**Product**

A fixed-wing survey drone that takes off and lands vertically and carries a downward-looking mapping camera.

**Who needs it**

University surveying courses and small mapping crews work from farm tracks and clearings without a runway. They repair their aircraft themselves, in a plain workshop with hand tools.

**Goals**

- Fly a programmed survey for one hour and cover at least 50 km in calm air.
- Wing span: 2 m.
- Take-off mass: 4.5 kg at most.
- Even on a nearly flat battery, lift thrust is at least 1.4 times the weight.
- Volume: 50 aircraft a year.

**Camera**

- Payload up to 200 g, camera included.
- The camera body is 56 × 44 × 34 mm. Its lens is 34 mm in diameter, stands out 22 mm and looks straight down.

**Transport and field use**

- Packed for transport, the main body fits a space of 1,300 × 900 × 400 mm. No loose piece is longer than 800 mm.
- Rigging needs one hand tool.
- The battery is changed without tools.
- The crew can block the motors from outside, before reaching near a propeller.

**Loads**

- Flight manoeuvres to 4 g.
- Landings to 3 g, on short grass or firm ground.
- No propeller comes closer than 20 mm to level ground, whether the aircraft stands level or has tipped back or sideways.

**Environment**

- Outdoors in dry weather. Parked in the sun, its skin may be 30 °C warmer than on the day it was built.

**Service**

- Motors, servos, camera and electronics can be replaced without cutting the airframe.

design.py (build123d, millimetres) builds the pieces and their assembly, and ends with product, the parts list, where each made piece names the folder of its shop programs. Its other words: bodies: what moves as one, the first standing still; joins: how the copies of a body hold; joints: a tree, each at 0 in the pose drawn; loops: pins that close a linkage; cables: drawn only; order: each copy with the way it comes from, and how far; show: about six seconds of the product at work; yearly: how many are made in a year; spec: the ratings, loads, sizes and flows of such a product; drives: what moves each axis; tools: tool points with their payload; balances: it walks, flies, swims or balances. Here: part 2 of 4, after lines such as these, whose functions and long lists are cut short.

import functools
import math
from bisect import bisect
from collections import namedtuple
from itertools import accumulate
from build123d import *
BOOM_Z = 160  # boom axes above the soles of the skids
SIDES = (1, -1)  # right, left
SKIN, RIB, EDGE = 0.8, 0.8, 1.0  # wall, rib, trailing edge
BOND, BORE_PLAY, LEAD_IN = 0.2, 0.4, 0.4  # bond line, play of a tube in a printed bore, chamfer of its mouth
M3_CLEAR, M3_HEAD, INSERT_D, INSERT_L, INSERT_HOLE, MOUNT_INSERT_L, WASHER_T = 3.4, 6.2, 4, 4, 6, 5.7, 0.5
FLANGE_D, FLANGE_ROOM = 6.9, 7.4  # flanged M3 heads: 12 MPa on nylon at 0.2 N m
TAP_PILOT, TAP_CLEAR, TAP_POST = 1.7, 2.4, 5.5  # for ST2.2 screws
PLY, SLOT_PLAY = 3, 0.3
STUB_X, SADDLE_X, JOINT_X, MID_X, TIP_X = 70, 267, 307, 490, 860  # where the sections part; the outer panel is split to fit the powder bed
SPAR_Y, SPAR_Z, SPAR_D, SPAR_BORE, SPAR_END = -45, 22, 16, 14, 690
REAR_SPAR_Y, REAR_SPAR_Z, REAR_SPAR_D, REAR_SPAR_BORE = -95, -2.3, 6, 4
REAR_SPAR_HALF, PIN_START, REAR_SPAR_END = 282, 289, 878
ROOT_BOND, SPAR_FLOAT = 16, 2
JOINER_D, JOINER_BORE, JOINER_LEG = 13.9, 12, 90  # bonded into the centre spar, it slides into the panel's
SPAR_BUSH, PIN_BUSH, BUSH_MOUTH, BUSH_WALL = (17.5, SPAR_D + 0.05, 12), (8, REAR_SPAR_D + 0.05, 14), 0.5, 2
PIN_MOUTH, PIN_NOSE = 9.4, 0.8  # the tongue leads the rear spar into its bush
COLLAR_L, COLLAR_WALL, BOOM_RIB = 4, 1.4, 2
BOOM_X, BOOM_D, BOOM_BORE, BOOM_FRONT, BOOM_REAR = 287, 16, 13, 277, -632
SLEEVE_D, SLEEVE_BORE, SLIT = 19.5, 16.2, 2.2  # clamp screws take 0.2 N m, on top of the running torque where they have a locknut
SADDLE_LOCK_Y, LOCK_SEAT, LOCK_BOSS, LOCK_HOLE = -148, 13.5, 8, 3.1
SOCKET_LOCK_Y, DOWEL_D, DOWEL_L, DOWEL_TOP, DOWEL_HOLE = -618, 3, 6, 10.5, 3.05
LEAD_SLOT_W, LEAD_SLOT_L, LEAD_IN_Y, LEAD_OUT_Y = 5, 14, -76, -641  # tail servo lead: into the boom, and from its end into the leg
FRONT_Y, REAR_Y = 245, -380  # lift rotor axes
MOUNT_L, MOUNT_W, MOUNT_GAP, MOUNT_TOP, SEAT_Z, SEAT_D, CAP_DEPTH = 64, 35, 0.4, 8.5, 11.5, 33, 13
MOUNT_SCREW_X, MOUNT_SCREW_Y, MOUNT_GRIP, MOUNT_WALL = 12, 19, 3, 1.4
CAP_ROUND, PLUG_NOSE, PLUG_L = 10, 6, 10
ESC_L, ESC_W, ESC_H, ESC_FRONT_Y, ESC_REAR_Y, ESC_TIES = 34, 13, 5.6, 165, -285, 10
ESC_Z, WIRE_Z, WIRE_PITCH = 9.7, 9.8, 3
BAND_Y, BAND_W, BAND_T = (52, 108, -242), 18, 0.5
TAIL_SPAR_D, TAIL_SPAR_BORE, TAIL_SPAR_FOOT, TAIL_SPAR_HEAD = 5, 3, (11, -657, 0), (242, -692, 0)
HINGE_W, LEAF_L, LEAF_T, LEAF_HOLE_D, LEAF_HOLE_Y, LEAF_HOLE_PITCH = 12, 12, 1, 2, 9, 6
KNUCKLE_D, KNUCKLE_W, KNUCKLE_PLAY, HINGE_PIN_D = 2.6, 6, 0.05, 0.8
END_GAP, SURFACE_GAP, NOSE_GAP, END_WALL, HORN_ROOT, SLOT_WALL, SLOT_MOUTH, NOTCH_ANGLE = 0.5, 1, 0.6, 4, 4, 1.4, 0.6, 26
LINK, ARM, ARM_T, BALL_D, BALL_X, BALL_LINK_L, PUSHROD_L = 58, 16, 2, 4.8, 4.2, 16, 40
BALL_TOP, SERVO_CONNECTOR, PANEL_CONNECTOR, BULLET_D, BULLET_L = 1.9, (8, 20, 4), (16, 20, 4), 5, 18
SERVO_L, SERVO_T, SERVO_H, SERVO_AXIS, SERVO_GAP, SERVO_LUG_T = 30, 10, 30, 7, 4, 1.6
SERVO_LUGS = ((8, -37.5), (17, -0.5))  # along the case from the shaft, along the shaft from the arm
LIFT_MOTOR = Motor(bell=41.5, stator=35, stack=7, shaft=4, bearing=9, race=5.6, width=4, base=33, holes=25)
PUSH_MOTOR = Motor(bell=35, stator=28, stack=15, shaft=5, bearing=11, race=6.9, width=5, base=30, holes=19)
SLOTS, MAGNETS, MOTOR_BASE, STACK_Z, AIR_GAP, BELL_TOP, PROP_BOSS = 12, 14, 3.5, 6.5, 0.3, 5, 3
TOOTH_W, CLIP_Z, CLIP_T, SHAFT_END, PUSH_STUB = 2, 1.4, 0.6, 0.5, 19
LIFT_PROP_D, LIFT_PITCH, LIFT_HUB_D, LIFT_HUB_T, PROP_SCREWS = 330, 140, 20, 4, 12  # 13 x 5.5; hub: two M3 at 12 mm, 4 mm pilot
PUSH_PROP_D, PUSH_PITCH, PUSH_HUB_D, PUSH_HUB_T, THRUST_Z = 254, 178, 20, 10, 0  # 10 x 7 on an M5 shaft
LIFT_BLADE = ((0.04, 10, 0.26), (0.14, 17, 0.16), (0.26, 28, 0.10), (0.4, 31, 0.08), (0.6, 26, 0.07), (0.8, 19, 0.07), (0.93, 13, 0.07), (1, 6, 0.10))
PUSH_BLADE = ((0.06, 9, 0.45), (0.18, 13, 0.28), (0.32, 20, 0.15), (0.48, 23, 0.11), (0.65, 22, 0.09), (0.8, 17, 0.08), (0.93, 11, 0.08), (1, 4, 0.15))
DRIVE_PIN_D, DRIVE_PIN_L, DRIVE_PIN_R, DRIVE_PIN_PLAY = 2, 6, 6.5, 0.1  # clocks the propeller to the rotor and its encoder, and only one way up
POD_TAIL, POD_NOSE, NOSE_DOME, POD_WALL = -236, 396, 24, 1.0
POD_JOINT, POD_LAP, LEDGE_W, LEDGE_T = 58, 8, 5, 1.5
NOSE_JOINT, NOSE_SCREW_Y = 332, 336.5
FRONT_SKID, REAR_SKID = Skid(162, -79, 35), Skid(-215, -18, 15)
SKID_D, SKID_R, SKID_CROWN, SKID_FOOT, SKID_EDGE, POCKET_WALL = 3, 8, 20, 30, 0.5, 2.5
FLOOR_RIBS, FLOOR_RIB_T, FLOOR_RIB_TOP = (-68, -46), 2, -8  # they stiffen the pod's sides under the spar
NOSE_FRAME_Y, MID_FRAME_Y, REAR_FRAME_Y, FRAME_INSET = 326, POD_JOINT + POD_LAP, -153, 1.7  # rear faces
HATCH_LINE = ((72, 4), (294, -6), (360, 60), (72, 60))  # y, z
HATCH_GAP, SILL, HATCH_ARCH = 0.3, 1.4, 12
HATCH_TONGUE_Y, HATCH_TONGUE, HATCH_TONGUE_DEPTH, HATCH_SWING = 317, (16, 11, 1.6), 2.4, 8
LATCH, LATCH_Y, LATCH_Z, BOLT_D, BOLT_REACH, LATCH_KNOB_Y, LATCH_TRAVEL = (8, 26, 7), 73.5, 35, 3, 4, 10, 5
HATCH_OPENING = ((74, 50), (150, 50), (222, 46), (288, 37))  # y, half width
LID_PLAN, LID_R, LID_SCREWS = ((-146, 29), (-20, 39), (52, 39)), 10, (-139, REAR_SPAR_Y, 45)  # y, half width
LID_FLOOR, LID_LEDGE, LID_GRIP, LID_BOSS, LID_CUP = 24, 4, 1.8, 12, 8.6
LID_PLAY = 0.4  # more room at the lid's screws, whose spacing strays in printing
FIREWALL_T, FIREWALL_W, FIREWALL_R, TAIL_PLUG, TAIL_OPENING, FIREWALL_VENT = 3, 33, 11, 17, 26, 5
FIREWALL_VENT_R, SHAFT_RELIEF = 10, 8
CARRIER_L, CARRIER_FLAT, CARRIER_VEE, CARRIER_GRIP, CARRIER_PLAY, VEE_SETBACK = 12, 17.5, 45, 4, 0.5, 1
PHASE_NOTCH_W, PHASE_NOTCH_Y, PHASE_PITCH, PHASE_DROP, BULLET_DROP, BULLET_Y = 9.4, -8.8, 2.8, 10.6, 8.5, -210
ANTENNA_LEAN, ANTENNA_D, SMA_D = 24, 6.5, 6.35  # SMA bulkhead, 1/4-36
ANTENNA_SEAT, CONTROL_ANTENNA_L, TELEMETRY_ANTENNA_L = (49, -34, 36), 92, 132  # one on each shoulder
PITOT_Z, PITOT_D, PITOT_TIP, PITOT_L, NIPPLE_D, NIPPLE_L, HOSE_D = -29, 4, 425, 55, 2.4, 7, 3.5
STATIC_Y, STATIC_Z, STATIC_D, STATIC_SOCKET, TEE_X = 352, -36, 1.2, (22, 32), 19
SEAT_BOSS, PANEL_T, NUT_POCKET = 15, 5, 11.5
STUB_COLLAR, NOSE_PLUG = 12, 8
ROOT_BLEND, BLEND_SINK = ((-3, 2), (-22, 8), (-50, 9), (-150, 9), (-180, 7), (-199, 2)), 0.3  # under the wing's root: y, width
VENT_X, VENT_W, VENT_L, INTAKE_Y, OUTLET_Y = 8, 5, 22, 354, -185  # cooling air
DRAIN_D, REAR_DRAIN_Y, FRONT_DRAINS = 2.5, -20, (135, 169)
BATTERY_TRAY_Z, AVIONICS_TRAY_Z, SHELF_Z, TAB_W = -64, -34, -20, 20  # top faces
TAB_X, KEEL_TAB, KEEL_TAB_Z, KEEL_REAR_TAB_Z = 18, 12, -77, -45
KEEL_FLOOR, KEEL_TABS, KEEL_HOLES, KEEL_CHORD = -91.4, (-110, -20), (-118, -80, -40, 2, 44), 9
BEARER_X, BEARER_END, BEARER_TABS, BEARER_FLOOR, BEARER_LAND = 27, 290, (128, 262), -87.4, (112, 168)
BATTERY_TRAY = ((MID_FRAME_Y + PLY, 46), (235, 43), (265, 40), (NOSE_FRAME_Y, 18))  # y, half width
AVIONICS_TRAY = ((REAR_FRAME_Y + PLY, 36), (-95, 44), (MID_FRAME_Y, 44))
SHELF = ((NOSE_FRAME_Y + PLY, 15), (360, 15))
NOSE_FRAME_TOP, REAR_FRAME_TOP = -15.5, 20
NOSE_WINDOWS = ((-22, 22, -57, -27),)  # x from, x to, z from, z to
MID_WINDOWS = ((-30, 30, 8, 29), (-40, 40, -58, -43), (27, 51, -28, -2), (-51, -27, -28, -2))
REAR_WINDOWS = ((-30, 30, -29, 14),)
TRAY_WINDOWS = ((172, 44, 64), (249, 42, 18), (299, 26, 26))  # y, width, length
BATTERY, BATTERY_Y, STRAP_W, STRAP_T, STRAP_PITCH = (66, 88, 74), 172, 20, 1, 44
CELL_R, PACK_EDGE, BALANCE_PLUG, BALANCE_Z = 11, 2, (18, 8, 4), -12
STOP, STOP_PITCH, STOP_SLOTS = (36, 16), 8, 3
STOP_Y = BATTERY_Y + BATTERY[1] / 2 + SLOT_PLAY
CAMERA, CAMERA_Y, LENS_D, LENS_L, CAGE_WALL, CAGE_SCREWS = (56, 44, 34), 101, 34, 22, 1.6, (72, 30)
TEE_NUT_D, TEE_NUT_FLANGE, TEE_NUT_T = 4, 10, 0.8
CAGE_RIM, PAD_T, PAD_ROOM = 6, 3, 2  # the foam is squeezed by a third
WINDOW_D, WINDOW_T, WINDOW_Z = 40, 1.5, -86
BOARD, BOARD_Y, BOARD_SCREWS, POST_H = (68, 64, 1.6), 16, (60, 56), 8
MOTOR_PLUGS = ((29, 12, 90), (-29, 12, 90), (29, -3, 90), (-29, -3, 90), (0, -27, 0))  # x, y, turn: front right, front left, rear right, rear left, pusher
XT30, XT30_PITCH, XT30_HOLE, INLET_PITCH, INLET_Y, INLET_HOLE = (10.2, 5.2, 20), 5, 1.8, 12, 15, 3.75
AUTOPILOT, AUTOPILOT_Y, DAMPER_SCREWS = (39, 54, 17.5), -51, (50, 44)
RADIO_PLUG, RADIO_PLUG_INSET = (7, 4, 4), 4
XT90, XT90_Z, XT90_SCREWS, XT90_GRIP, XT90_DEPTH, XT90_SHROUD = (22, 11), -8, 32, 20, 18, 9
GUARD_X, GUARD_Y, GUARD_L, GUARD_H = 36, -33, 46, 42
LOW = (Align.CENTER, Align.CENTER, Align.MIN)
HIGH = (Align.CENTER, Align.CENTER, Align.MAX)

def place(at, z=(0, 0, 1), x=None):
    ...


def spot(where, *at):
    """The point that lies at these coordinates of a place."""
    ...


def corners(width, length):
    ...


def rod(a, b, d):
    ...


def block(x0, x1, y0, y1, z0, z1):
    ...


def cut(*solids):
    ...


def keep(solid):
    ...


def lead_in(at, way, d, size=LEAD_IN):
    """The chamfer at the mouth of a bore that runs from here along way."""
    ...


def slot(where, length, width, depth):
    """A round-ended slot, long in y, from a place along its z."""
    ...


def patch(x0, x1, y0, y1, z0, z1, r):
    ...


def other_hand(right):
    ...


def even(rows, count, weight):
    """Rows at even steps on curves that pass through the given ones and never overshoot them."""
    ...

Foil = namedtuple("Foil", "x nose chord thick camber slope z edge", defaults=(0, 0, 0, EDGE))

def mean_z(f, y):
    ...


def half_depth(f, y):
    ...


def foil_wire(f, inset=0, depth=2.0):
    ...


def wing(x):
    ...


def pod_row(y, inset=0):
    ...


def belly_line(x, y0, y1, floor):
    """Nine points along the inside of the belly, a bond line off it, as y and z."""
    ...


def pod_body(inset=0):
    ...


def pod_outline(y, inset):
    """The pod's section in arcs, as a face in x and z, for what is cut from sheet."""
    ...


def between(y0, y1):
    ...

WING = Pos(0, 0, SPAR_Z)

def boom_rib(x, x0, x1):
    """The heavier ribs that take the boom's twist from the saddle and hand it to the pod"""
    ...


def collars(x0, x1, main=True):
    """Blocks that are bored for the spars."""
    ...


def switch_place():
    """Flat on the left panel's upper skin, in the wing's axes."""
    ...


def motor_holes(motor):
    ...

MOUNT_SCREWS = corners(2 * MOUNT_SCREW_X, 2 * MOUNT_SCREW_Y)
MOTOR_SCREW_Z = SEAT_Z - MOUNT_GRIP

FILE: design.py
def make_motor_seat():
    with BuildPart() as seat:
        with BuildSketch(Plane.XY.offset(MOUNT_GAP)):
            SlotOverall(MOUNT_L, MOUNT_W, rotation=90)
        extrude(amount=MOUNT_TOP - MOUNT_GAP)
        fillet(seat.faces().sort_by(Axis.Z)[-1].edges(), 3.5)
        with BuildSketch(Plane.XY.offset(MOUNT_GAP)):
            Circle(SEAT_D / 2)
        extrude(amount=SEAT_Z - MOUNT_GAP)
        add(rod((0, -MOUNT_L / 2 + 2, 0), (0, MOUNT_L / 2 - 2, 0), SLEEVE_D) & block(-20, 20, -40, 40, MOUNT_GAP, 20))
        cut(rod((0, -MOUNT_L, 0), (0, MOUNT_L, 0), SLEEVE_BORE))
        for x, y in motor_holes(LIFT_MOTOR):  # motor base: four M3 on a 25 mm circle
            cut(rod((x, y, 0), (x, y, SEAT_Z), M3_CLEAR), rod((x, y, 0), (x, y, MOTOR_SCREW_Z), FLANGE_ROOM))
        cut(*(rod((x, y, 0), (x, y, MOUNT_GAP + MOUNT_INSERT_L + 1), INSERT_D) for x, y in MOUNT_SCREWS))
        cut(rod((0, 0, 0), (0, 0, DOWEL_TOP), DOWEL_HOLE))
    return seat.part


def make_motor_clamp_cap():
    with BuildPart() as room:
        with BuildSketch():
            SlotOverall(MOUNT_L - 2 * MOUNT_WALL, MOUNT_W - 2 * MOUNT_WALL, rotation=90)
        extrude(amount=-CAP_DEPTH + MOUNT_WALL)
        fillet(room.faces().sort_by(Axis.Z)[0].edges(), CAP_ROUND - MOUNT_WALL)
        keep(block(-20, 20, -MOUNT_SCREW_Y + 4.5, MOUNT_SCREW_Y - 4.5, -20, 1))
    with BuildPart() as cap:
        with BuildSketch(Plane.XY.offset(-MOUNT_GAP)):
            SlotOverall(MOUNT_L, MOUNT_W, rotation=90)
        extrude(amount=-CAP_DEPTH + MOUNT_GAP)
        fillet(cap.faces().sort_by(Axis.Z)[0].edges(), CAP_ROUND)
        cut(room.part, rod((0, -MOUNT_L, 0), (0, MOUNT_L, 0), SLEEVE_BORE))
        for x, y in MOUNT_SCREWS:
            cut(rod((x, y, 0), (x, y, -20), M3_CLEAR), rod((x, y, -MOUNT_GAP - MOUNT_GRIP), (x, y, -20), FLANGE_ROOM))
        with Locations((0, 0, -CAP_DEPTH)):
            Cylinder(1.5, 6, mode=Mode.SUBTRACT)  # drain
    return cap.part


def make_boom_end_cap():
    with BuildPart() as plug:
        with BuildSketch(Plane.XZ):
            with BuildLine():
                spigot = (BOOM_BORE - BORE_PLAY) / 2
                Polyline((0, PLUG_NOSE), (0, 1), (spigot - 1.2, 1), (spigot - 1.2, -PLUG_L), (spigot - LEAD_IN, -PLUG_L), (spigot, LEAD_IN - PLUG_L), (spigot, 0), (BOOM_D / 2, 0))
                TangentArc((0, PLUG_NOSE), (BOOM_D / 2, 0), tangent=(1, 0))
            make_face()
        revolve(axis=Axis.Z)
    return plug.part


# ---------------------------------------------------------------- pod


def hatch_zone(grow=0):
    with BuildPart() as zone:
        with BuildSketch(Plane.YZ):
            Polygon(*HATCH_LINE, align=None)
            if grow:
                offset(amount=grow, kind=Kind.INTERSECTION)
        extrude(amount=90, both=True)
    return zone.part


def ledge(y0, y1):
    """A ring inside the skin that a frame is bonded to."""
    with BuildPart() as ring:
        add(between(y0, y1))
        with BuildSketch(Plane.XZ.offset(-y1 - 1)):
            add(pod_outline((y0 + y1) / 2, LEDGE_W + POD_WALL))
        extrude(amount=y1 - y0 + 2, mode=Mode.SUBTRACT)
    return ring.part


ANTENNA_AT = [Pos(side * ANTENNA_SEAT[0], *ANTENNA_SEAT[1:]) * Rot(ANTENNA_LEAN, 0, 0) for side in SIDES]
SWITCH_AT = WING * switch_place()
PUSHER_AT = place((0, POD_TAIL, THRUST_Z), (0, -1, 0), (1, 0, 0))
CARRIER_AT = PUSHER_AT * Pos(0, 0, -FIREWALL_T - CARRIER_L)
CARRIER_FLATS = [Rot(0, 0, side * CARRIER_VEE) * place((0, -CARRIER_FLAT, CARRIER_L / 2), (0, -1, 0), (1, 0, 0)) for side in SIDES]  # z points out, and y aft
VEE_AT = [CARRIER_AT * flat for flat in CARRIER_FLATS]
LATCH_AT = Pos(0, LATCH_Y, LATCH_Z)


def skin_slope(y, column):
    return (pod_row(y + 1)[column] - pod_row(y - 1)[column]) / 2


def nose_screw_seats():
    """On the widest line, square to the skin."""
    _, half, *_, mid = pod_row(NOSE_SCREW_Y)
    return [place((side * half, NOSE_SCREW_Y, mid), (side, -skin_slope(NOSE_SCREW_Y, 1), 0)) * Pos(0, 0, 0.4) for side in SIDES]


def hatch_nose():
    """The hatch's front edge on the centre line, with y along the skin."""
    return place((0, HATCH_TONGUE_Y, pod_row(HATCH_TONGUE_Y)[3]), (0, -skin_slope(HATCH_TONGUE_Y, 3), 1), (1, 0, 0))


def hatch_tongue(play=0):
    """With play it is the slot, which is deeper below, so that the hatch can swing."""
    width, length, thick = HATCH_TONGUE
    return block(-width / 2 - play, width / 2 + play, -length / 2 - play, length / 2 + play,
                 -HATCH_TONGUE_DEPTH - thick - 4 * play, play - HATCH_TONGUE_DEPTH).moved(hatch_nose())


def skid_corners(skid):
    """The corners of a skid's centre line, from the right toe over the crown to the left toe."""
    sole = SKID_D / 2 - BOOM_Z
    foot_x = SKID_CROWN / 2 + (skid.z - sole) * math.tan(math.radians(skid.splay))
    right = [Vector(foot_x, skid.y - SKID_FOOT, sole), Vector(foot_x, skid.y, sole), Vector(SKID_CROWN / 2, skid.y, skid.z)]
    return right + [Vector(-p.X, p.Y, p.Z) for p in right[::-1]]


def wire_skid(skid):
    with BuildPart() as bow:
        with BuildLine() as path:
            FilletPolyline(*skid_corners(skid), radius=SKID_R)
        with BuildSketch(Plane(skid_corners(skid)[0], z_dir=(0, 1, 0))):
            Circle(SKID_D / 2)
        sweep(path=path.wire())
        chamfer([face.edge() for face in bow.faces().filter_by(GeomType.PLANE)], SKID_EDGE)
    return bow.part


def make_front_skid():
    return wire_skid(FRONT_SKID)


def make_rear_skid():
    return wire_skid(REAR_SKID)


def pocket_block(skid, half):
    """What stays solid in the belly round a skid's pocket."""
    reach = SKID_D / 2 + SLOT_PLAY + POCKET_WALL
    return block(-half, half, skid.y - reach, skid.y + reach, -BOOM_Z, skid.z + SKID_D / 2 + POCKET_WALL)


def skid_pocket(skid):
    """The crown bears on its roof, and its sloping ends lead the skid in and centre it; it is filled with epoxy while the four feet are held in one plane."""
    with BuildPart() as tool:
        with BuildSketch(Plane.XZ.offset(-skid.y)) as outline:
            Polygon(*((p.X, p.Z - SLOT_PLAY) for p in skid_corners(skid)[1:-1]), align=None)
            offset(amount=SKID_D / 2 + SLOT_PLAY, kind=Kind.INTERSECTION)
            fillet(outline.vertices().group_by(Axis.Y)[-1], SKID_R + SKID_D / 2)
        extrude(amount=SKID_D / 2 + SLOT_PLAY, both=True)
        fillet(tool.edges().filter_by(Plane.XZ) - tool.faces().sort_by(Axis.Z)[0].edges(), SKID_D / 2)
    return tool.part


def lid_zone(grow):
    with BuildPart() as zone:
        with BuildSketch(Plane.XY.offset(LID_FLOOR)) as plan:
            Polygon(*((w, y) for y, w in LID_PLAN), *((-w, y) for y, w in LID_PLAN[::-1]), align=None)
            fillet(plan.vertices(), LID_R)
            if grow:
                offset(amount=grow)
        extrude(amount=30)
    return zone.part


def lid_boss_z(y):
    return round(pod_row(y)[3] - 3, 1)


def firewall_outline(play=0):
    with BuildSketch() as outline:
        RectangleRounded(FIREWALL_W + 2 * play, FIREWALL_W + 2 * play, FIREWALL_R + play)
    return outline.sketch


def wing_stubs(inset, reach):
    return Solid.extrude(Face(foil_wire(wing(STUB_X)._replace(x=-reach), inset)), (2 * reach, 0, 0)).moved(WING)


def root_blend():
    """The fillet between the right wing stub's underside and the pod; its edges sink into both."""
    f, sections = wing(STUB_X), []
    for y, width in even(ROOT_BLEND, 20, 1):
        _, half, _, top, above, _, mid = pod_row(y)
        under = SPAR_Z + mean_z(f, y) - half_depth(f, y)
        corner, foot = (Vector(half * (1 - ((z - mid) / (top - mid)) ** above) ** (1 / above), y, z) for z in (under, under - width))
        ends = [foot - Vector(BLEND_SINK, 0, 0), corner + Vector(width, 0, BLEND_SINK)]
        back = [ends[1], corner + Vector(-2 * SKIN, 0, SKIN - BLEND_SINK), ends[0]]
        sections.append(Wire([Edge.make_bezier(ends[0], corner, ends[1]), *map(Edge.make_line, back, back[1:])]))
    return Solid.make_loft(sections)


def make_pod_rear():
    """Carries the wing stubs, the pusher and the avionics; its lip goes into the front shell."""
    lid_bosses = [rod((0, y, lid_boss_z(y) - INSERT_HOLE), (0, y, 60), LID_BOSS) for y in LID_SCREWS]
    with BuildPart() as stub_room:
        add(wing_stubs(SKIN, STUB_X + 1))
        ends = [part.moved(WING) for part in (boom_rib(STUB_X, STUB_X - BOOM_RIB, STUB_X + 2), *collars(STUB_X - STUB_COLLAR, STUB_X + 2))]
        cut(*ends, *(part.mirror(Plane.YZ) for part in ends))
    with BuildPart() as room:
        add(pod_body(POD_WALL) & between(POD_TAIL + TAIL_PLUG, POD_JOINT - 3))
        cut(ledge(REAR_FRAME_Y - LEDGE_T, REAR_FRAME_Y))
        cut(*(ledge(y - FLOOR_RIB_T / 2, y + FLOOR_RIB_T / 2) & block(side * (PLY / 2 + 0.5), side * STUB_X, POD_TAIL, POD_JOINT, -BOOM_Z, FLOOR_RIB_TOP)
              for y in FLOOR_RIBS for side in SIDES))
        cut(pocket_block(REAR_SKID, STUB_X))
        add(stub_room.part)
        cut(lid_zone(1.5) - pod_body(2 * POD_WALL + 0.4))
        cut(*lid_bosses)
        cut(*(rod(spot(seat, 0, 0, -PANEL_T), spot(seat, 0, 0, 5), SEAT_BOSS) for seat in ANTENNA_AT))
        add(pod_body(2 * POD_WALL + BOND) & between(POD_JOINT - 4, MID_FRAME_Y + 1))
        cut(ledge(MID_FRAME_Y - LEDGE_T, MID_FRAME_Y + 2))
    with BuildPart() as socket:
        with BuildSketch(Plane(CARRIER_AT)):
            add(firewall_outline(CARRIER_PLAY))
        extrude(amount=FIREWALL_T + CARRIER_L + 1)
        cut(*(block(-CARRIER_L, CARRIER_L, -CARRIER_L, CARRIER_L / 2 - VEE_SETBACK, 0, CARRIER_GRIP).moved(land) for land in VEE_AT))
    with BuildPart() as pod:
        add(pod_body() & between(POD_TAIL - 1, POD_JOINT))
        add(pod_body(POD_WALL + BOND) & between(POD_JOINT - 1, MID_FRAME_Y))
        add(wing_stubs(0, STUB_X))
        add([blend := root_blend(), blend.mirror(Plane.YZ)])
        add([rod(spot(seat, 0, 0, -2 * PANEL_T), spot(seat), SEAT_BOSS - 0.5) for seat in ANTENNA_AT])
        cut(room.part)
        bridge = between(LID_SCREWS[1] - LID_BOSS / 2 - 0.5, LID_SCREWS[1] + LID_BOSS / 2 + 0.5)
        cut(lid_zone(HATCH_GAP) - pod_body(POD_WALL + 0.2), lid_zone(-LID_LEDGE).moved(Pos(0, 0, 1)) - [bridge, *lid_bosses])
        for y in LID_SCREWS:
            cut(rod((0, y, lid_boss_z(y)), (0, y, 60), LID_CUP + BORE_PLAY + LID_PLAY), rod((0, y, 20), (0, y, 60), INSERT_D))
        for seat in ANTENNA_AT:
            cut(rod(spot(seat, 0, 0, -PANEL_T - 1), spot(seat, 0, 0, 1), SMA_D + SLOT_PLAY), rod(spot(seat), spot(seat, 0, 0, 6), 11))
        cut(*(rod(spot(seat, 0, 0, -PANEL_T), spot(seat, 0, 0, -2 * PANEL_T - 1), NUT_POCKET) for seat in ANTENNA_AT))
        for y, z, d in ((SPAR_Y, SPAR_Z, SPAR_D), (REAR_SPAR_Y, SPAR_Z + REAR_SPAR_Z, REAR_SPAR_D)):
            cut(rod((-STUB_X - 1, y, z), (STUB_X + 1, y, z), d + BORE_PLAY), lead_in((STUB_X, y, z), (-1, 0, 0), d + BORE_PLAY))
        cut(socket.part)
        for y, play in ((POD_TAIL - LEAD_IN, CARRIER_PLAY + 2 * LEAD_IN), (POD_TAIL + 1.5 * LEAD_IN, CARRIER_PLAY - LEAD_IN / 2)):
            with BuildSketch(Plane((0, y, THRUST_Z), x_dir=(1, 0, 0), z_dir=(0, -1, 0))):
                add(firewall_outline(play))
        loft(ruled=True, mode=Mode.SUBTRACT)  # lead-in
        for land in VEE_AT:
            cut(rod(spot(land, 0, 0, -1), spot(land, 0, 0, 15), M3_CLEAR), rod(spot(land, 0, 0, CARRIER_GRIP), spot(land, 0, 0, 15), FLANGE_ROOM))
        cut(block(-PLY / 2 - 0.5, PLY / 2 + 0.5, MID_FRAME_Y - LEDGE_T - 1, MID_FRAME_Y + 1, KEEL_FLOOR - BOND, KEEL_TAB_Z))  # the keel slides through
        cut(*(rod((side * VENT_X, REAR_DRAIN_Y, -100), (side * VENT_X, REAR_DRAIN_Y, -70), DRAIN_D) for side in SIDES))
        cut(rod((0, POD_TAIL, THRUST_Z), (0, POD_TAIL + TAIL_PLUG + 1, THRUST_Z), TAIL_OPENING))
        cut(*(slot(Pos(side * VENT_X, OUTLET_Y, -70), VENT_L, VENT_W, 45) for side in SIDES))
        cut(skid_pocket(REAR_SKID))
    return pod.part


def hatch_opening(grow=0):
    with BuildPart() as tool:
        with BuildSketch(Plane.XY.offset(HATCH_LINE[1][1] - 6)) as plan:
            Polygon(*((w + grow, y) for y, w in HATCH_OPENING), *((-w - grow, y) for y, w in HATCH_OPENING[::-1]), align=None)
            fillet(plan.vertices(), 10)
        extrude(amount=19)
    return tool.part


def make_pod_front():
    """The battery and camera bay; its lip goes into the nose cone."""
    with BuildPart() as room:
        add(pod_body(POD_WALL) & between(POD_JOINT - 1, NOSE_FRAME_Y + PLY + 1))
        add(pod_body(2 * POD_WALL + BOND) & between(NOSE_FRAME_Y + PLY + 0.5, NOSE_JOINT + POD_LAP + 1))
        cut(hatch_zone(SILL), ledge(NOSE_FRAME_Y + PLY, NOSE_FRAME_Y + PLY + LEDGE_T))
        cut(rod((0, CAMERA_Y, -110), (0, CAMERA_Y, WINDOW_Z), WINDOW_D + 5))
        cut(*(block(side * BEARER_X - PLY / 2 - SLOT_PLAY, side * BEARER_X + PLY / 2 + SLOT_PLAY, *BEARER_LAND, -BOOM_Z, BEARER_FLOOR) for side in SIDES))  # flat lands for the bearers
        cut(pocket_block(FRONT_SKID, BEARER_X - PLY / 2 - BOND))  # its ends are bonded to the bearers
        cut(block(-LATCH[0] / 2 - 2, LATCH[0] / 2 + 2, MID_FRAME_Y + PLY + BOND, LATCH_Y, LATCH_Z - 5, 60))  # the latch's strike
        cut(*(rod(spot(seat), spot(seat, 0, 0, -8), TAP_POST) for seat in nose_screw_seats()))
    with BuildPart() as pod:
        add(pod_body() & between(POD_JOINT, NOSE_JOINT))
        add(pod_body(POD_WALL + BOND) & between(NOSE_JOINT - 1, NOSE_JOINT + POD_LAP))
        cut(room.part, hatch_zone())
        cut(skid_pocket(FRONT_SKID))
        cut(hatch_opening(), hatch_tongue(HATCH_GAP), rod(spot(LATCH_AT), spot(LATCH_AT, 0, -2 * BOLT_REACH, 0), BOLT_D + BORE_PLAY))
        cut(patch(-30, 30, HATCH_LINE[0][0] - 4, HATCH_LINE[0][0] + 1, 9, 26, 1))
        cut(rod((0, CAMERA_Y, -110), (0, CAMERA_Y, WINDOW_Z - 1.5), WINDOW_D + 2), rod((0, CAMERA_Y, -110), (0, CAMERA_Y, WINDOW_Z + 1), LENS_D + 1))
        cut(*(rod((0, y, -100), (0, y, -80), DRAIN_D) for y in FRONT_DRAINS), *(rod(spot(seat), spot(seat, 0, 0, -9), TAP_PILOT) for seat in nose_screw_seats()))
    return pod.part

def make_nose_cone():
    """Carries the pitot tube and the static ports, and comes off after two screws"""
    inner, outer = STATIC_SOCKET
    with BuildPart() as room:
        add(pod_body(POD_WALL) & between(NOSE_JOINT - 1, POD_NOSE - NOSE_PLUG))
        cut(*(rod((side * inner, STATIC_Y, STATIC_Z), (side * 60, STATIC_Y, STATIC_Z), 2 * HOSE_D) for side in SIDES))
    with BuildPart() as cone:
        add(pod_body() & between(NOSE_JOINT, POD_NOSE + 1))
        add([rod(spot(seat), spot(seat, 0, 0, -1), TAP_POST) for seat in nose_screw_seats()])
        cut(room.part)
        cut(*(rod(spot(seat, 0, 0, 1), spot(seat, 0, 0, -3), TAP_CLEAR) for seat in nose_screw_seats()))
        cut(rod((0, POD_NOSE - NOSE_PLUG - 1, PITOT_Z), (0, POD_NOSE + 1, PITOT_Z), PITOT_D + BORE_PLAY))
        for x, d in ((outer, NIPPLE_D + BOND), (-outer, HOSE_D + BOND), (60, STATIC_D), (-60, STATIC_D)):  # seats for the tee and for its cross hose, and the ports
            cut(rod((0, STATIC_Y, STATIC_Z), (x, STATIC_Y, STATIC_Z), d))
        cut(*(slot(Pos(side * VENT_X, INTAKE_Y, -90), VENT_L, VENT_W, 40) for side in SIDES))
    return cone.part


def make_battery_hatch():
    """Hooks in by its tongue and is shut by a spring latch, so that a finger opens the way to the battery's plug."""
    rear = HATCH_LINE[0][0]
    with BuildPart() as room:
        add(pod_body(POD_WALL) & hatch_zone(-HATCH_GAP - POD_WALL))
        cut(block(-LATCH[0] / 2, LATCH[0] / 2, -2, LATCH[1], LATCH[2] / 2, 20).moved(LATCH_AT))
    with BuildPart() as hatch:
        add(pod_body() & hatch_zone(-HATCH_GAP))
        cut(room.part, hatch_opening(1))
        with BuildSketch(Plane.XZ.offset(-rear - 2.5)):
            add(pod_outline(rear, HATCH_ARCH))
        extrude(amount=4, mode=Mode.SUBTRACT)
        add(hatch_tongue())
        cut(rod(spot(LATCH_AT, 0, 1, 0), spot(LATCH_AT, 0, -BOLT_REACH, 0), BOLT_D + BORE_PLAY))
        cut(slot(LATCH_AT * Pos(0, LATCH_KNOB_Y + LATCH_TRAVEL / 2, 0), LATCH_TRAVEL + BOLT_D + 1, BOLT_D + 2 * SLOT_PLAY, 20))
    return hatch.part


def make_avionics_lid():
    with BuildPart() as room:
        add(pod_body(POD_WALL + 0.1) & lid_zone(3).moved(Pos(0, 0, -1)))
        cut(*(rod((0, y, lid_boss_z(y)), (0, y, 60), LID_CUP) for y in LID_SCREWS))
    with BuildPart() as lid:
        add(pod_body() & lid_zone(0))
        cut(room.part)
        for y in LID_SCREWS:
            cut(rod((0, y, 20), (0, y, 60), M3_CLEAR + LID_PLAY), rod((0, y, lid_boss_z(y) + LID_GRIP), (0, y, 60), M3_HEAD + LID_PLAY))
    return lid.part


def firewall_vents():
    return [(FIREWALL_VENT_R, 0), (0, FIREWALL_VENT_R), (-FIREWALL_VENT_R, 0)]


def phase_notch():
    with BuildSketch() as notch:
        with Locations((0, PHASE_NOTCH_Y)):
            RectangleRounded(PHASE_NOTCH_W, FIREWALL_W / 2, 2, align=(Align.CENTER, Align.MAX))
    return notch.sketch


def make_firewall():
    """Carries the pusher; three vents and the notch for its leads lie over the openings in the motor's base"""
    with BuildPart() as plate:
        with BuildSketch():
            add(firewall_outline())
            add(phase_notch(), mode=Mode.SUBTRACT)
        extrude(amount=FIREWALL_T)
        with Locations(Plane.XY.offset(FIREWALL_T)):
            with Locations(*motor_holes(PUSH_MOTOR)):  # motor base: four M3, 19 mm across
                Hole(M3_CLEAR / 2)
            with Locations(*firewall_vents()):
                Hole(FIREWALL_VENT / 2)
            Hole(SHAFT_RELIEF / 2)
    return plate.part


def make_pusher_carrier():
    """Bonded to the firewall, it plugs into the pod's tail, so that the pusher comes out after two screws; its inserts lie flush with its flats"""
    with BuildPart() as carrier:
        with BuildSketch():
            add(firewall_outline())
        extrude(amount=CARRIER_L)
        cut(*(block(-CARRIER_L, CARRIER_L, -CARRIER_L, CARRIER_L, 0, CARRIER_GRIP).moved(flat) for flat in CARRIER_FLATS))
        chamfer(carrier.faces().sort_by(Axis.Z)[0].edges(), 2 * LEAD_IN)
        Cylinder(TAIL_OPENING / 2, CARRIER_L, align=LOW, mode=Mode.SUBTRACT)
        cut(*(rod(spot(flat, 0, 0, 1), spot(flat, 0, 0, -INSERT_HOLE), INSERT_D) for flat in CARRIER_FLATS))
    return carrier.part


# Frames lie flat: x as in the airframe, y is its z.


def tab_slot(x, top):
    with Locations((x, top - PLY / 2)):
        Rectangle(TAB_W + SLOT_PLAY, PLY + SLOT_PLAY, mode=Mode.SUBTRACT)


def keel_slots(*places):
    with Locations(*places):
        Rectangle(PLY + SLOT_PLAY, KEEL_TAB + SLOT_PLAY, mode=Mode.SUBTRACT)


def windows(sizes):
    for x0, x1, z0, z1 in sizes:
        with Locations(((x0 + x1) / 2, (z0 + z1) / 2)):
            RectangleRounded(x1 - x0, z1 - z0, 4, mode=Mode.SUBTRACT)


def make_nose_frame():
    with BuildPart() as frame:
        with BuildSketch():
            add(pod_outline(NOSE_FRAME_Y + PLY, FRAME_INSET))
            tab_slot(0, BATTERY_TRAY_Z)
            tab_slot(0, SHELF_Z)
            windows(NOSE_WINDOWS)
            split(bisect_by=Plane.XZ.offset(-NOSE_FRAME_TOP))
        extrude(amount=PLY)
    return frame.part


def make_middle_frame():
    with BuildPart() as frame:
        with BuildSketch():
            add(pod_outline(MID_FRAME_Y + PLY, FRAME_INSET))
            for side in SIDES:
                tab_slot(side * TAB_X, BATTERY_TRAY_Z)
                tab_slot(side * TAB_X, AVIONICS_TRAY_Z)
            keel_slots(*((x, KEEL_TAB_Z) for x in (-BEARER_X, 0, BEARER_X)))
            windows(MID_WINDOWS)
            with Locations((0, XT90_Z)):
                Rectangle(XT90[0] + 2 * SLOT_PLAY, XT90[1] + 2 * SLOT_PLAY, mode=Mode.SUBTRACT)
                with GridLocations(XT90_SCREWS, 0, 2, 1):
                    Circle(M3_CLEAR / 2, mode=Mode.SUBTRACT)
        extrude(amount=PLY)
    return frame.part


def make_rear_frame():
    with BuildPart() as frame:
        with BuildSketch():
            add(pod_outline(REAR_FRAME_Y, FRAME_INSET))
            for side in SIDES:
                tab_slot(side * TAB_X, AVIONICS_TRAY_Z)
            keel_slots((0, KEEL_REAR_TAB_Z))
            windows(REAR_WINDOWS)
            split(bisect_by=Plane.XZ.offset(-REAR_FRAME_TOP))
        extrude(amount=PLY)
    return frame.part


# Keel and bearers lie flat: x is the airframe's y, and y its z.


def belly_web(line, top, top_tabs, end_tabs):
    """From a tray's underside down to the belly, with its tabs."""
    edges = [Edge.make_line(a, c) if a[1] == c[1] else Edge.make_three_point_arc(a, b, c) for a, b, c in zip(line[::2], line[1::2], line[2::2])]
    rest = [line[-1], (line[-1][0], top), (line[0][0], top), line[0]]
    add(Face(Wire([*edges, *map(Edge.make_line, rest, rest[1:])])))
    with Locations(*((y, top + PLY / 2) for y in top_tabs)):
        Rectangle(KEEL_TAB, PLY)
    with Locations(*end_tabs):
        Rectangle(PLY, KEEL_TAB)


def make_keel():
    """Props the avionics tray on the belly, and stiffens the pod between the skids"""
    line, top = belly_line(PLY / 2, REAR_FRAME_Y + PLY, MID_FRAME_Y, KEEL_FLOOR), AVIONICS_TRAY_Z - PLY
    with BuildPart() as keel:
        with BuildSketch():
            belly_web(line, top, KEEL_TABS, ((REAR_FRAME_Y + PLY / 2, KEEL_REAR_TAB_Z), (MID_FRAME_Y + PLY / 2, KEEL_TAB_Z)))
            for y in KEEL_HOLES:
                depth = round(top - pod_row(y, POD_WALL)[2])
                with Locations((y, top - depth / 2)):
                    Circle(min(depth / 2 - KEEL_CHORD, 16), mode=Mode.SUBTRACT)
        extrude(amount=PLY)
    return keel.part


def make_battery_bearer():
    """Props the battery tray on the belly, beside the front skid's pocket"""
    top = BATTERY_TRAY_Z - PLY
    with BuildPart() as bearer:
        with BuildSketch():
            belly_web(belly_line(BEARER_X + PLY / 2, MID_FRAME_Y + PLY, BEARER_END, BEARER_FLOOR), top, BEARER_TABS, [(MID_FRAME_Y + PLY / 2, KEEL_TAB_Z)])
            with Locations((BATTERY_Y, top)), GridLocations(STRAP_PITCH, 0, 2, 1):
                RectangleRounded(STRAP_W + 6, 5, 1.5, mode=Mode.SUBTRACT)
        extrude(amount=PLY)
    return bearer.part


# Trays lie as in the airframe, with their underside at z = 0.


def tabs(xs, y):
    with Locations(*((x, y + PLY / 2) for x in xs)):
        Rectangle(TAB_W, PLY)


def tray_plan(rows):
    Polygon(*((w, y) for y, w in rows), *((-w, y) for y, w in rows[::-1]), align=None)


def make_battery_tray():
    with BuildPart() as tray:
        with BuildSketch():
            tray_plan(BATTERY_TRAY)
            tabs((TAB_X, -TAB_X), MID_FRAME_Y)
            tabs((0,), NOSE_FRAME_Y)
            with Locations((0, CAMERA_Y)):
                Circle(LENS_D / 2 + 1, mode=Mode.SUBTRACT)
                with Locations(*corners(*CAGE_SCREWS)):
                    Circle(TEE_NUT_D / 2, mode=Mode.SUBTRACT)
            keel_slots(*((side * BEARER_X, y) for side in SIDES for y in BEARER_TABS))
            with Locations((0, BATTERY_Y)):
                with Locations(*corners(BATTERY[0] + PLY, STRAP_PITCH)):
                    SlotOverall(STRAP_W + 6, PLY, rotation=90, mode=Mode.SUBTRACT)
            for k in range(STOP_SLOTS):
                tab_slot(0, STOP_Y + PLY + k * STOP_PITCH)
            for y, width, length in TRAY_WINDOWS:
                with Locations((0, y)):
                    RectangleRounded(width, length, 8, mode=Mode.SUBTRACT)
        extrude(amount=PLY)
    return tray.part


def make_avionics_tray():
    with BuildPart() as tray:
        with BuildSketch():
            tray_plan(AVIONICS_TRAY)
            tabs((TAB_X, -TAB_X), MID_FRAME_Y)
            tabs((TAB_X, -TAB_X), REAR_FRAME_Y)
            keel_slots(*((0, y) for y in KEEL_TABS))
            for y, screws in ((BOARD_Y, BOARD_SCREWS), (AUTOPILOT_Y, DAMPER_SCREWS)):
                with Locations((0, y)):
                    RectangleRounded(screws[0] - 14, screws[1] - 10, 6, mode=Mode.SUBTRACT)
                    with Locations(*corners(*screws)):
                        Circle(M3_CLEAR / 2, mode=Mode.SUBTRACT)
            with Locations(*((side * (GUARD_X + PLY / 2), GUARD_Y) for side in SIDES)):
                Rectangle(PLY + SLOT_PLAY, TAB_W + SLOT_PLAY, mode=Mode.SUBTRACT)
        extrude(amount=PLY)
    return tray.part


def make_nose_shelf():
    with BuildPart() as shelf:
        with BuildSketch():
            tray_plan(SHELF)
            tabs((0,), NOSE_FRAME_Y)
        extrude(amount=PLY)
    return shelf.part


def make_autopilot_plate():
    with BuildPart() as plate:
        with BuildSketch():
            RectangleRounded(DAMPER_SCREWS[0] + 12, DAMPER_SCREWS[1] + 12, 6)
            RectangleRounded(22, 36, 5, mode=Mode.SUBTRACT)
            with Locations(*corners(*DAMPER_SCREWS)):
                Circle(M3_CLEAR / 2, mode=Mode.SUBTRACT)
        extrude(amount=PLY)
    return plate.part


def make_cable_guard():
    """Stands on the avionics tray and keeps the motor leads against the side wall."""
    with BuildPart() as guard:
        with BuildSketch():
            Rectangle(GUARD_L, GUARD_H, align=(Align.CENTER, Align.MIN))
            Rectangle(TAB_W, PLY, align=(Align.CENTER, Align.MAX))
            with Locations((0, GUARD_H / 2)), GridLocations(14, 0, 3, 1):
                SlotOverall(GUARD_H - 12, 8, rotation=90, mode=Mode.SUBTRACT)
        extrude(amount=PLY)
    return guard.part


def make_battery_stop():
    """Holds the pack in a knock from ahead; it is bonded into the slot that balances the aircraft"""
    with BuildPart() as stop:
        with BuildSketch() as outline:
            Rectangle(*STOP, align=(Align.CENTER, Align.MIN))
            fillet(outline.vertices().group_by(Axis.Y)[-1], 4)
            Rectangle(TAB_W, PLY, align=(Align.CENTER, Align.MAX))
        extrude(amount=PLY)
    return stop.part


def make_camera_cage():
    """Holds the camera down on the battery tray."""
    width, length, height = CAMERA
    with BuildPart() as cage:
        with BuildSketch():
            RectangleRounded(width + 2 * (CAGE_WALL + SLOT_PLAY), length + 2 * (CAGE_WALL + SLOT_PLAY), 4)
        extrude(amount=height + PAD_ROOM + CAGE_WALL)
        with BuildSketch():
            with GridLocations(0, CAGE_SCREWS[1], 1, 2):
                SlotOverall(CAGE_SCREWS[0] + 10, 10)
        extrude(amount=PLY)
        with BuildSketch():
            RectangleRounded(width + 2 * SLOT_PLAY, length + 2 * SLOT_PLAY, 2.2)
        extrude(amount=height + PAD_ROOM, mode=Mode.SUBTRACT)
        cut(patch(CAGE_RIM - width / 2, width / 2 - CAGE_RIM, CAGE_RIM - length / 2, length / 2 - CAGE_RIM, 0, height + 2 * PAD_T, 4))
        cut(block(-width / 2 + 7, width / 2 - 7, -length, length, 6, height - 5), block(-width, width, -length / 2 + 7, length / 2 - 7, 8, height - 5))
        cut(*(rod((x, y, -1), (x, y, PLY + 1), M3_CLEAR) for x, y in corners(*CAGE_SCREWS)))
    return cage.part


def make_camera_pad():
    with BuildPart() as pad:
        with BuildSketch():
            RectangleRounded(CAMERA[0], CAMERA[1], 3)
            RectangleRounded(CAMERA[0] - 2 * CAGE_RIM, CAMERA[1] - 2 * CAGE_RIM, 4, mode=Mode.SUBTRACT)
        extrude(amount=PAD_T)
    return pad.part


def make_power_board():
    with BuildPart() as board:
        with BuildSketch():
            RectangleRounded(BOARD[0], BOARD[1], 3)
            with Locations(*corners(*BOARD_SCREWS)):
                Circle(1.6, mode=Mode.SUBTRACT)
            with Locations((0, INLET_Y)), GridLocations(INLET_PITCH, 0, 2, 1):
                Circle(INLET_HOLE / 2, mode=Mode.SUBTRACT)
            with Locations(*(Location((x, y), turn) for x, y, turn in MOTOR_PLUGS)), GridLocations(XT30_PITCH, 0, 2, 1):
                Circle(XT30_HOLE / 2, mode=Mode.SUBTRACT)
        extrude(amount=BOARD[2])
    return board.part


# ---------------------------------------------------------------- bought: tubes and fasteners


def tube(d, bore, length, noses=0):
    with BuildPart() as part:
        with BuildSketch():
            Circle(d / 2)
            if bore:
                Circle(bore / 2, mode=Mode.SUBTRACT)
        extrude(amount=length)
        if noses:
            chamfer([face.outer_wire().edge() for face in part.faces().filter_by(GeomType.PLANE)], noses)
    return part.part


def make_centre_spar():
    return tube(SPAR_D, SPAR_BORE, 2 * (JOINT_X - SPAR_FLOAT))


def make_wing_joiner():
    return tube(JOINER_D, JOINER_BORE, 2 * JOINER_LEG, LEAD_IN)


def make_outer_spar():
    return tube(SPAR_D, SPAR_BORE, SPAR_END - JOINT_X - END_GAP)


def make_centre_rear_spar():
    return tube(REAR_SPAR_D, REAR_SPAR_BORE, 2 * REAR_SPAR_HALF)


def make_outer_rear_spar():
    return tube(REAR_SPAR_D, REAR_SPAR_BORE, REAR_SPAR_END - PIN_START, PIN_NOSE)


def make_tail_spar():
    return tube(TAIL_SPAR_D, TAIL_SPAR_BORE, math.dist(TAIL_SPAR_FOOT, TAIL_SPAR_HEAD))


def bush(d, bore, length):
    with BuildPart() as part:
        add(tube(d, bore, length))
        cut(lead_in((0, 0, 0), (0, 0, 1), bore, BUSH_MOUTH), lead_in((0, 0, length), (0, 0, -1), bore, BUSH_MOUTH))
    return part.part


def make_boom():
    """Drilled in one jig; the slot for the tail servo's lead lies inside the saddle"""
    with BuildPart() as boom:
        with BuildSketch(Plane.XZ.offset(-BOOM_FRONT)):
            Circle(BOOM_D / 2)
            Circle(BOOM_BORE / 2, mode=Mode.SUBTRACT)
        extrude(amount=BOOM_FRONT - BOOM_REAR)
        chamfer(boom.faces().sort_by(Axis.Y)[0].outer_wire().edge(), LEAD_IN)
        cut(slot(Pos(0, LEAD_IN_Y, 0), LEAD_SLOT_L, LEAD_SLOT_W, BOOM_D))
        cut(*(rod((0, y, 0), (0, y, BOOM_D), DOWEL_HOLE) for y in (FRONT_Y, REAR_Y)))
        cut(*(rod((-BOOM_D, y, 0), (BOOM_D, y, 0), LOCK_HOLE) for y in (SADDLE_LOCK_Y, SOCKET_LOCK_Y)))
    return boom.part


def screw(d, length, head_d, head_h, key, crown):
    with BuildPart() as part:
        Cylinder(head_d / 2, head_h, align=LOW)
        fillet(part.edges().sort_by(Axis.Z)[-1], crown)
        Cylinder(d / 2, length, align=HIGH)
        chamfer(part.edges().sort_by(Axis.Z)[0], d / 8)
        with BuildSketch(Plane.XY.offset(head_h)):
            RegularPolygon(key / 2, 6, major_radius=False)
        extrude(amount=-0.55 * head_h, mode=Mode.SUBTRACT)
    return part.part


def cap_screw(d, length):
    return screw(d, length, {2: 3.8, 3: 5.5}[d], d, {2: 1.5, 3: 2.5}[d], 0.2)


def button_screw(length):
    return screw(3, length, 5.7, 1.65, 2, 1.4)


def flanged_screw(length):
    with BuildPart() as part:
        add(button_screw(length))
        Cylinder(FLANGE_D / 2, 0.7, align=LOW)
    return part.part


def tapping_screw():
    return screw(2.2, 6.5, 4.2, 1.8, 1.3, 0.9)


def nut(d, flats, height, collar=0):
    with BuildPart() as part:
        with BuildSketch():
            RegularPolygon(flats / 2, 6, major_radius=False)
        extrude(amount=height)
        if collar:
            Cylinder(flats / 2 - 0.2, height + collar, align=LOW)
        Cylinder(d / 2, height + collar, align=LOW, mode=Mode.SUBTRACT)
    return part.part


def heat_set_insert(length):
    with BuildPart() as insert:
        Cylinder(INSERT_D / 2, length, align=HIGH)
        Cylinder(1.5, length, align=HIGH, mode=Mode.SUBTRACT)
    return insert.part


def make_tee_nut():
    with BuildPart() as tee:
        Cylinder(TEE_NUT_FLANGE / 2, TEE_NUT_T, align=HIGH)
        Cylinder(TEE_NUT_D / 2 + 0.02, PLY - 0.2, align=LOW)
        Cylinder(1.5, 2 * PLY, mode=Mode.SUBTRACT)
    return tee.part


def make_pushrod():
    with BuildPart() as pushrod:
        Cylinder(1, PUSHROD_L, align=HIGH)
    return pushrod.part


def make_standoff():
    return nut(3, 5.5, POST_H)


def make_damper():
    with BuildPart() as damper:
        with BuildSketch(Plane.XZ):
            Rectangle(4.5, POST_H, align=(Align.MIN, Align.MIN))
            with Locations((8.5, POST_H / 2)):
                Circle(4.8, mode=Mode.SUBTRACT)
        revolve(axis=Axis.Z)
        cut(rod((0, 0, 0), (0, 0, 3.6), 3), rod((0, 0, POST_H), (0, 0, POST_H - 3.6), 3))
    return damper.part


# ---------------------------------------------------------------- bought: motors and propellers


def stack_top(motor):
    return STACK_Z + motor.stack


def motor_height(motor):
    return stack_top(motor) + BELL_TOP + PROP_BOSS


def bearing_heights(motor):
    return 2, stack_top(motor) + 1.5 - motor.width


def tooth_span(motor):
    return 0.27 * motor.stator, motor.stator / 2 - 1.2


def stator(motor):
    """Base, bearing tube and laminated core."""
    root, tip = tooth_span(motor)
    with BuildPart() as part:
        with BuildSketch():
            Circle(motor.base / 2)
            with Locations(*motor_holes(motor)):
                Circle(1.5, mode=Mode.SUBTRACT)
            with PolarLocations((motor.base / 2 + motor.bearing / 2 + 1) / 2, 4):
                SlotOverall(6.5, 4.5, rotation=90, mode=Mode.SUBTRACT)
            if motor is PUSH_MOTOR:
                add(phase_notch(), mode=Mode.SUBTRACT)
        extrude(amount=MOTOR_BASE)
        Cylinder(motor.bearing / 2 + 1.2, stack_top(motor) + 1.5, align=LOW)
        with BuildSketch(Plane.XY.offset(STACK_Z)):
            Circle(motor.stator / 2)
            Circle(tip, mode=Mode.SUBTRACT)
            with PolarLocations(tip, SLOTS, start_angle=180 / SLOTS):
                Rectangle(5, 1.8, mode=Mode.SUBTRACT)
            Circle(root)
            with PolarLocations((root + tip) / 2, SLOTS):
                Rectangle(tip - root + 1, TOOTH_W)
        extrude(amount=motor.stack)
        low, high = bearing_heights(motor)
        cut(rod((0, 0, 0), (0, 0, low + motor.width), motor.bearing), rod((0, 0, high), (0, 0, 50), motor.bearing), rod((0, 0, 0), (0, 0, 50), motor.bearing - 1.5))
    return part.part


def winding(motor):
    """A coil on each tooth, and the ring of their links."""
    root, tip = tooth_span(motor)
    with BuildPart() as coil:
        with BuildSketch(Plane.YZ.offset(root + 0.3)):
            with Locations((0, STACK_Z + motor.stack / 2)):
                RectangleRounded(0.48 * root, motor.stack + 3.6, 0.2 * root)
                Rectangle(TOOTH_W + 0.1, motor.stack + 0.1, mode=Mode.SUBTRACT)
        extrude(amount=tip - root - 0.8)
    with BuildPart() as part:
        with PolarLocations(0, SLOTS):
            add(coil.part)
        with BuildSketch(Plane.XY.offset(STACK_Z - 2.2)):
            Circle(root + 1.2)
            Circle(root - 0.3, mode=Mode.SUBTRACT)
        extrude(amount=1.2)
    return part.part


def bell(motor, stub):
    """Bell with its magnets and shaft; stub: how far the shaft stands out of the propeller's seat."""
    top, outside = stack_top(motor) + BELL_TOP, motor.bell / 2
    with BuildPart() as part:
        with BuildSketch(Plane.XZ):
            Polygon((outside - 1, STACK_Z - 2), (outside, STACK_Z - 2), (outside, top - 1.5), (outside - 2.5, top), (9, top), (9, top + PROP_BOSS), (0, top + PROP_BOSS),
                    (0, stack_top(motor) + 1.5), (motor.race / 2, stack_top(motor) + 1.5), (motor.race / 2, top - 2.4), (outside - 1, top - 2.4), align=None)
        revolve(axis=Axis.Z)
        with BuildSketch(Plane.XY.offset(top - 3)):
            with PolarLocations((outside + 7) / 2, 6):
                SlotOverall(0.42 * outside, outside - 13, rotation=90, mode=Mode.ADD)
        extrude(amount=4, mode=Mode.SUBTRACT)
        inner = motor.stator / 2 + AIR_GAP
        with BuildSketch(Plane.XY.offset(STACK_Z)):
            with PolarLocations(inner, MAGNETS):
                Rectangle(outside - 0.7 - inner, 0.36 * inner, align=(Align.MIN, Align.CENTER))
        extrude(amount=motor.stack)
        add(rod((0, 0, SHAFT_END), (0, 0, top + PROP_BOSS + stub), motor.shaft))
        with BuildSketch(Plane.XY.offset(CLIP_Z)):
            Circle(motor.shaft / 2 + 0.5)
            Circle(0.4 * motor.shaft, mode=Mode.SUBTRACT)
        extrude(amount=CLIP_T, mode=Mode.SUBTRACT)
        if motor is LIFT_MOTOR:
            cut(*(rod((x, 0, top - 3), (x, 0, 50), 3) for x in (-PROP_SCREWS / 2, PROP_SCREWS / 2)))
        else:
            cut(rod((DRIVE_PIN_R, 0, motor_height(motor) - DRIVE_PIN_L / 2), (DRIVE_PIN_R, 0, 50), DRIVE_PIN_D))
    return part.part


def circlip(motor):
    with BuildPart() as clip:
        with BuildSketch():
            Circle(0.78 * motor.shaft)
            Circle(0.4 * motor.shaft, mode=Mode.SUBTRACT)
            Rectangle(0.65 * motor.shaft, motor.shaft, align=(Align.CENTER, Align.MIN), mode=Mode.SUBTRACT)
        extrude(amount=CLIP_T)
    return clip.part


def outer_ring(motor):
    return tube(motor.bearing, motor.race + 0.1, motor.width)


def inner_ring(motor):
    return tube(motor.race, motor.shaft, motor.width)


def blade(d, pitch, rows, hub_t):
    """Along +x; turning anticlockwise, it pulls toward +z."""
    sections = []
    for r, chord, thick in even([(share * d / 2, chord, thick) for share, chord, thick in rows], 12, 0.5):
        twist = math.degrees(math.atan(pitch / (2 * math.pi * r))) * min(1, (r / (0.13 * d)) ** 2)
        f = Foil(r, 0.42 * chord, chord, thick, 0.04, 0, -0.02 * chord, 0.4)
        sections.append(foil_wire(f).rotate(Axis.X, twist).moved(Pos(0, 0, hub_t / 2 + 0.012 * r)))
    return Solid.make_loft(sections)


@functools.cache
def make_lift_propeller_ccw():
    with BuildPart() as prop:
        Cylinder(LIFT_HUB_D / 2, LIFT_HUB_T, align=LOW)
        with PolarLocations(0, 2):
            add(blade(LIFT_PROP_D, LIFT_PITCH, LIFT_BLADE, LIFT_HUB_T))
        cut(rod((0, 0, -1), (0, 0, 9), LIFT_MOTOR.shaft + 0.05), *(rod((x, 0, -1), (x, 0, 9), 3.2) for x in (-PROP_SCREWS / 2, PROP_SCREWS / 2)))
    return prop.part


def make_lift_propeller_cw():
    return other_hand(make_lift_propeller_ccw())


def make_pusher_propeller():
    """It turns anticlockwise seen from behind, so that its drag tightens the nut."""
    with BuildPart() as prop:
        Cylinder(PUSH_HUB_D / 2, PUSH_HUB_T, align=LOW)
        with PolarLocations(0, 3):
            add(blade(PUSH_PROP_D, PUSH_PITCH, PUSH_BLADE, PUSH_HUB_T).mirror(Plane.XZ))
        cut(rod((0, 0, -1), (0, 0, 20), PUSH_MOTOR.shaft + 0.05))
        cut(rod((DRIVE_PIN_R, 0, PUSH_HUB_T - DRIVE_PIN_L / 2 - 1), (DRIVE_PIN_R, 0, 20), DRIVE_PIN_D + DRIVE_PIN_PLAY))
    return prop.part


# ---------------------------------------------------------------- bought: hinges, servos and links


def hinge_leaf(fore):
    """One half of a pinned hinge, x along the pin: the fixed leaf, toward +y, has the outer knuckles and the pin."""
    with BuildPart() as leaf:
        with BuildSketch():
            with Locations((0, fore * LEAF_L / 2)):
                Rectangle(HINGE_W, LEAF_L)
            with Locations((0, fore * LEAF_HOLE_Y)), GridLocations(LEAF_HOLE_PITCH, 0, 2, 1):
                Circle(LEAF_HOLE_D / 2, mode=Mode.SUBTRACT)  # the glue keys through them
        extrude(amount=LEAF_T / 2, both=True)
        add(rod((-HINGE_W / 2, 0, 0), (HINGE_W / 2, 0, 0), KNUCKLE_D))
        if fore > 0:
            cut(rod((-KNUCKLE_W / 2 - KNUCKLE_PLAY, 0, 0), (KNUCKLE_W / 2 + KNUCKLE_PLAY, 0, 0), KNUCKLE_D + BORE_PLAY))
            add(rod((-HINGE_W / 2, 0, 0), (HINGE_W / 2, 0, 0), HINGE_PIN_D))
        else:
            cut(*(rod((side * KNUCKLE_W / 2, 0, 0), (side * HINGE_W, 0, 0), KNUCKLE_D + BORE_PLAY) for side in SIDES))
            cut(rod((-HINGE_W, 0, 0), (HINGE_W, 0, 0), HINGE_PIN_D + KNUCKLE_PLAY))
    return leaf.part


def make_servo_case():
    """Thin wing servo; z is its shaft, with the arm's middle at 0."""
    with BuildPart() as case:
        with BuildSketch(Plane.YZ):
            with Locations((SERVO_L / 2 - SERVO_AXIS, -SERVO_GAP - SERVO_H / 2)):
                RectangleRounded(SERVO_L, SERVO_H, 1)
        extrude(amount=SERVO_T / 2, both=True)
        with BuildSketch(Plane.YZ):
            for y, z in SERVO_LUGS:
                with Locations((y, z + math.copysign(3, -SERVO_GAP - z - 10))):
                    SlotOverall(12, 6, rotation=90)
                with Locations((y, z)):
                    Circle(TAP_CLEAR / 2, mode=Mode.SUBTRACT)
        extrude(amount=SERVO_LUG_T / 2, both=True)
        cut(rod((0, 0, -SERVO_GAP - 6), (0, 0, 0), 5.05))
    return case.part


def make_servo_arm():
    """Output shaft and arm, in the linkage's axes."""
    with BuildPart() as arm:
        with BuildSketch(Plane.YZ):
            Circle(3.8)
            with Locations((0, -ARM)):
                Circle(2.5)
            make_hull()
            with Locations((0, -ARM)):
                Circle(1.05, mode=Mode.SUBTRACT)
        extrude(amount=ARM_T / 2, both=True)
        add([rod((-SERVO_GAP - 5.9, 0, 0), (2.2, 0, 0), 5), rod((-SERVO_GAP + 0.1, 0, 0), (0, 0, 0), 7)])
    return arm.part


def make_link_ball():
    with BuildPart() as ball:
        Sphere(BALL_D / 2)
        Cylinder(1.7, BALL_X - ARM_T / 2, align=HIGH)
        keep(block(-5, 5, -5, 5, -5, BALL_TOP))
        cut(rod((0, 0, -5), (0, 0, 5), 2.05))
    return ball.part


def make_ball_link():
    with BuildPart() as link:
        Cylinder(3.6, 2.8)
        add([block(-1.4, 1.4, 0, 7, -1.2, 1.2), rod((0, 6, 0), (0, BALL_LINK_L, 0), 4.2)])
        Sphere(BALL_D / 2 + 0.03, mode=Mode.SUBTRACT)
        cut(rod((0, 7.5, 0), (0, BALL_LINK_L, 0), 2))
    return link.part


# ---------------------------------------------------------------- bought: electrics


def case(size, r=1.5):
    with BuildPart() as part:
        with BuildSketch():
            RectangleRounded(size[0], size[1], r)
        extrude(amount=size[2])
        chamfer(part.faces().sort_by(Axis.Z)[-1].edges(), min(r / 2, 0.8))
    return part.part


def make_lift_controller():
    """In shrink sleeve, on a foam pad that takes the boom's curve."""
    with BuildPart() as esc:
        with BuildSketch(Plane.XZ):
            with Locations((0, ESC_Z)):
                RectangleRounded(ESC_W, ESC_H, 2.5)
            Circle(BOOM_D / 2, mode=Mode.SUBTRACT)
        extrude(amount=ESC_L / 2, both=True)
    return esc.part


def wrap(width, height, z, r, length, thick):
    """A band round the boom and what lies on it."""
    with BuildSketch(Plane.XZ) as inside:
        Circle(BOOM_D / 2)
        with Locations((0, z)):
            RectangleRounded(width, height, r)
        make_hull()
    with BuildPart() as band:
        with BuildSketch(Plane.XZ):
            add(inside.sketch_local)
            offset(amount=thick)
            add(inside.sketch_local, mode=Mode.SUBTRACT)
        extrude(amount=length / 2, both=True)
    return band.part


def make_cable_tie():
    return wrap(ESC_W, ESC_H, ESC_Z, 2.5, 3.6, 1)


def make_lead_wrap():
    return wrap(11, 4, WIRE_Z, 1.9, BAND_W, BAND_T)


def make_battery():
    """Three rows of four upright cells in shrink sleeve."""
    with BuildPart() as pack:
        with BuildSketch():
            RectangleRounded(BATTERY[0], BATTERY[1], CELL_R)
        extrude(amount=BATTERY[2])
        fillet(pack.faces().sort_by(Axis.Z)[-1].edges(), PACK_EDGE)
    return pack.part


def make_battery_strap():
    with BuildSketch() as inside:
        with Locations((0, (BATTERY[2] - PLY) / 2)):
            Rectangle(BATTERY[0], BATTERY[2] + PLY)
        fillet(inside.vertices().group_by(Axis.Y)[-1], PACK_EDGE)
    with BuildPart() as strap:
        with BuildSketch(Plane.XZ):
            add(inside.sketch)
            offset(amount=STRAP_T)
            add(inside.sketch, mode=Mode.SUBTRACT)
        extrude(amount=STRAP_W / 2, both=True)
    return strap.part


def make_camera():
    with BuildPart() as camera:
        with BuildSketch():
            RectangleRounded(CAMERA[0], CAMERA[1], 3)
        extrude(amount=CAMERA[2])
        Cylinder(LENS_D / 2, LENS_L, align=HIGH)
        with Locations((0, 0, -LENS_L)):
            Cone(LENS_D / 2 - 3, LENS_D / 2 - 8, 3, align=LOW, mode=Mode.SUBTRACT)
    return camera.part


def make_autopilot():
    with BuildPart() as unit:
        add(case(AUTOPILOT, 3))
        cut(*(patch(x - 2, x + 2, -AUTOPILOT[1] / 2 + 1.5, -12, AUTOPILOT[2] - 3, 30, 0.5) for x in (-13, 13)))  # servo rail
    return unit.part


def radio(size):
    """With its data plug toward +y and its antenna plug toward -y."""
    y = size[1] / 2 - RADIO_PLUG_INSET
    with BuildPart() as unit:
        add(case(size))
        with Locations((0, y, size[2])):
            Box(*RADIO_PLUG, align=LOW)
        with Locations((0, -y, size[2])):
            Cylinder(1.5, RADIO_PLUG[2], align=LOW)
    return unit.part


def make_battery_socket():
    """XT90E-M; z points at the plug. Its flange lies behind the frame, so it comes out with the power board."""
    with BuildPart() as socket:
        with BuildSketch():
            SlotOverall(XT90_SCREWS + 8, XT90[1] + 4)
            with GridLocations(XT90_SCREWS, 0, 2, 1):
                Circle(1.6, mode=Mode.SUBTRACT)
        extrude(amount=PLY)
        with BuildSketch(Plane.XY.offset(PLY + XT90_SHROUD)):
            RectangleRounded(*XT90, 1)
        extrude(amount=-XT90_SHROUD - XT90_DEPTH)
        add(xt90_nose(), mode=Mode.SUBTRACT)
    return socket.part


def xt90_nose(grip=0):
    with BuildPart() as nose:
        with BuildSketch(Plane.XY.offset(PLY + XT90_SHROUD)) as keyed:
            Rectangle(XT90[0] - 2.4 + grip, XT90[1] - 2.4 + grip)
            chamfer(keyed.vertices().group_by(Axis.X)[0], 2.5)
        extrude(amount=-10)
    return nose.part
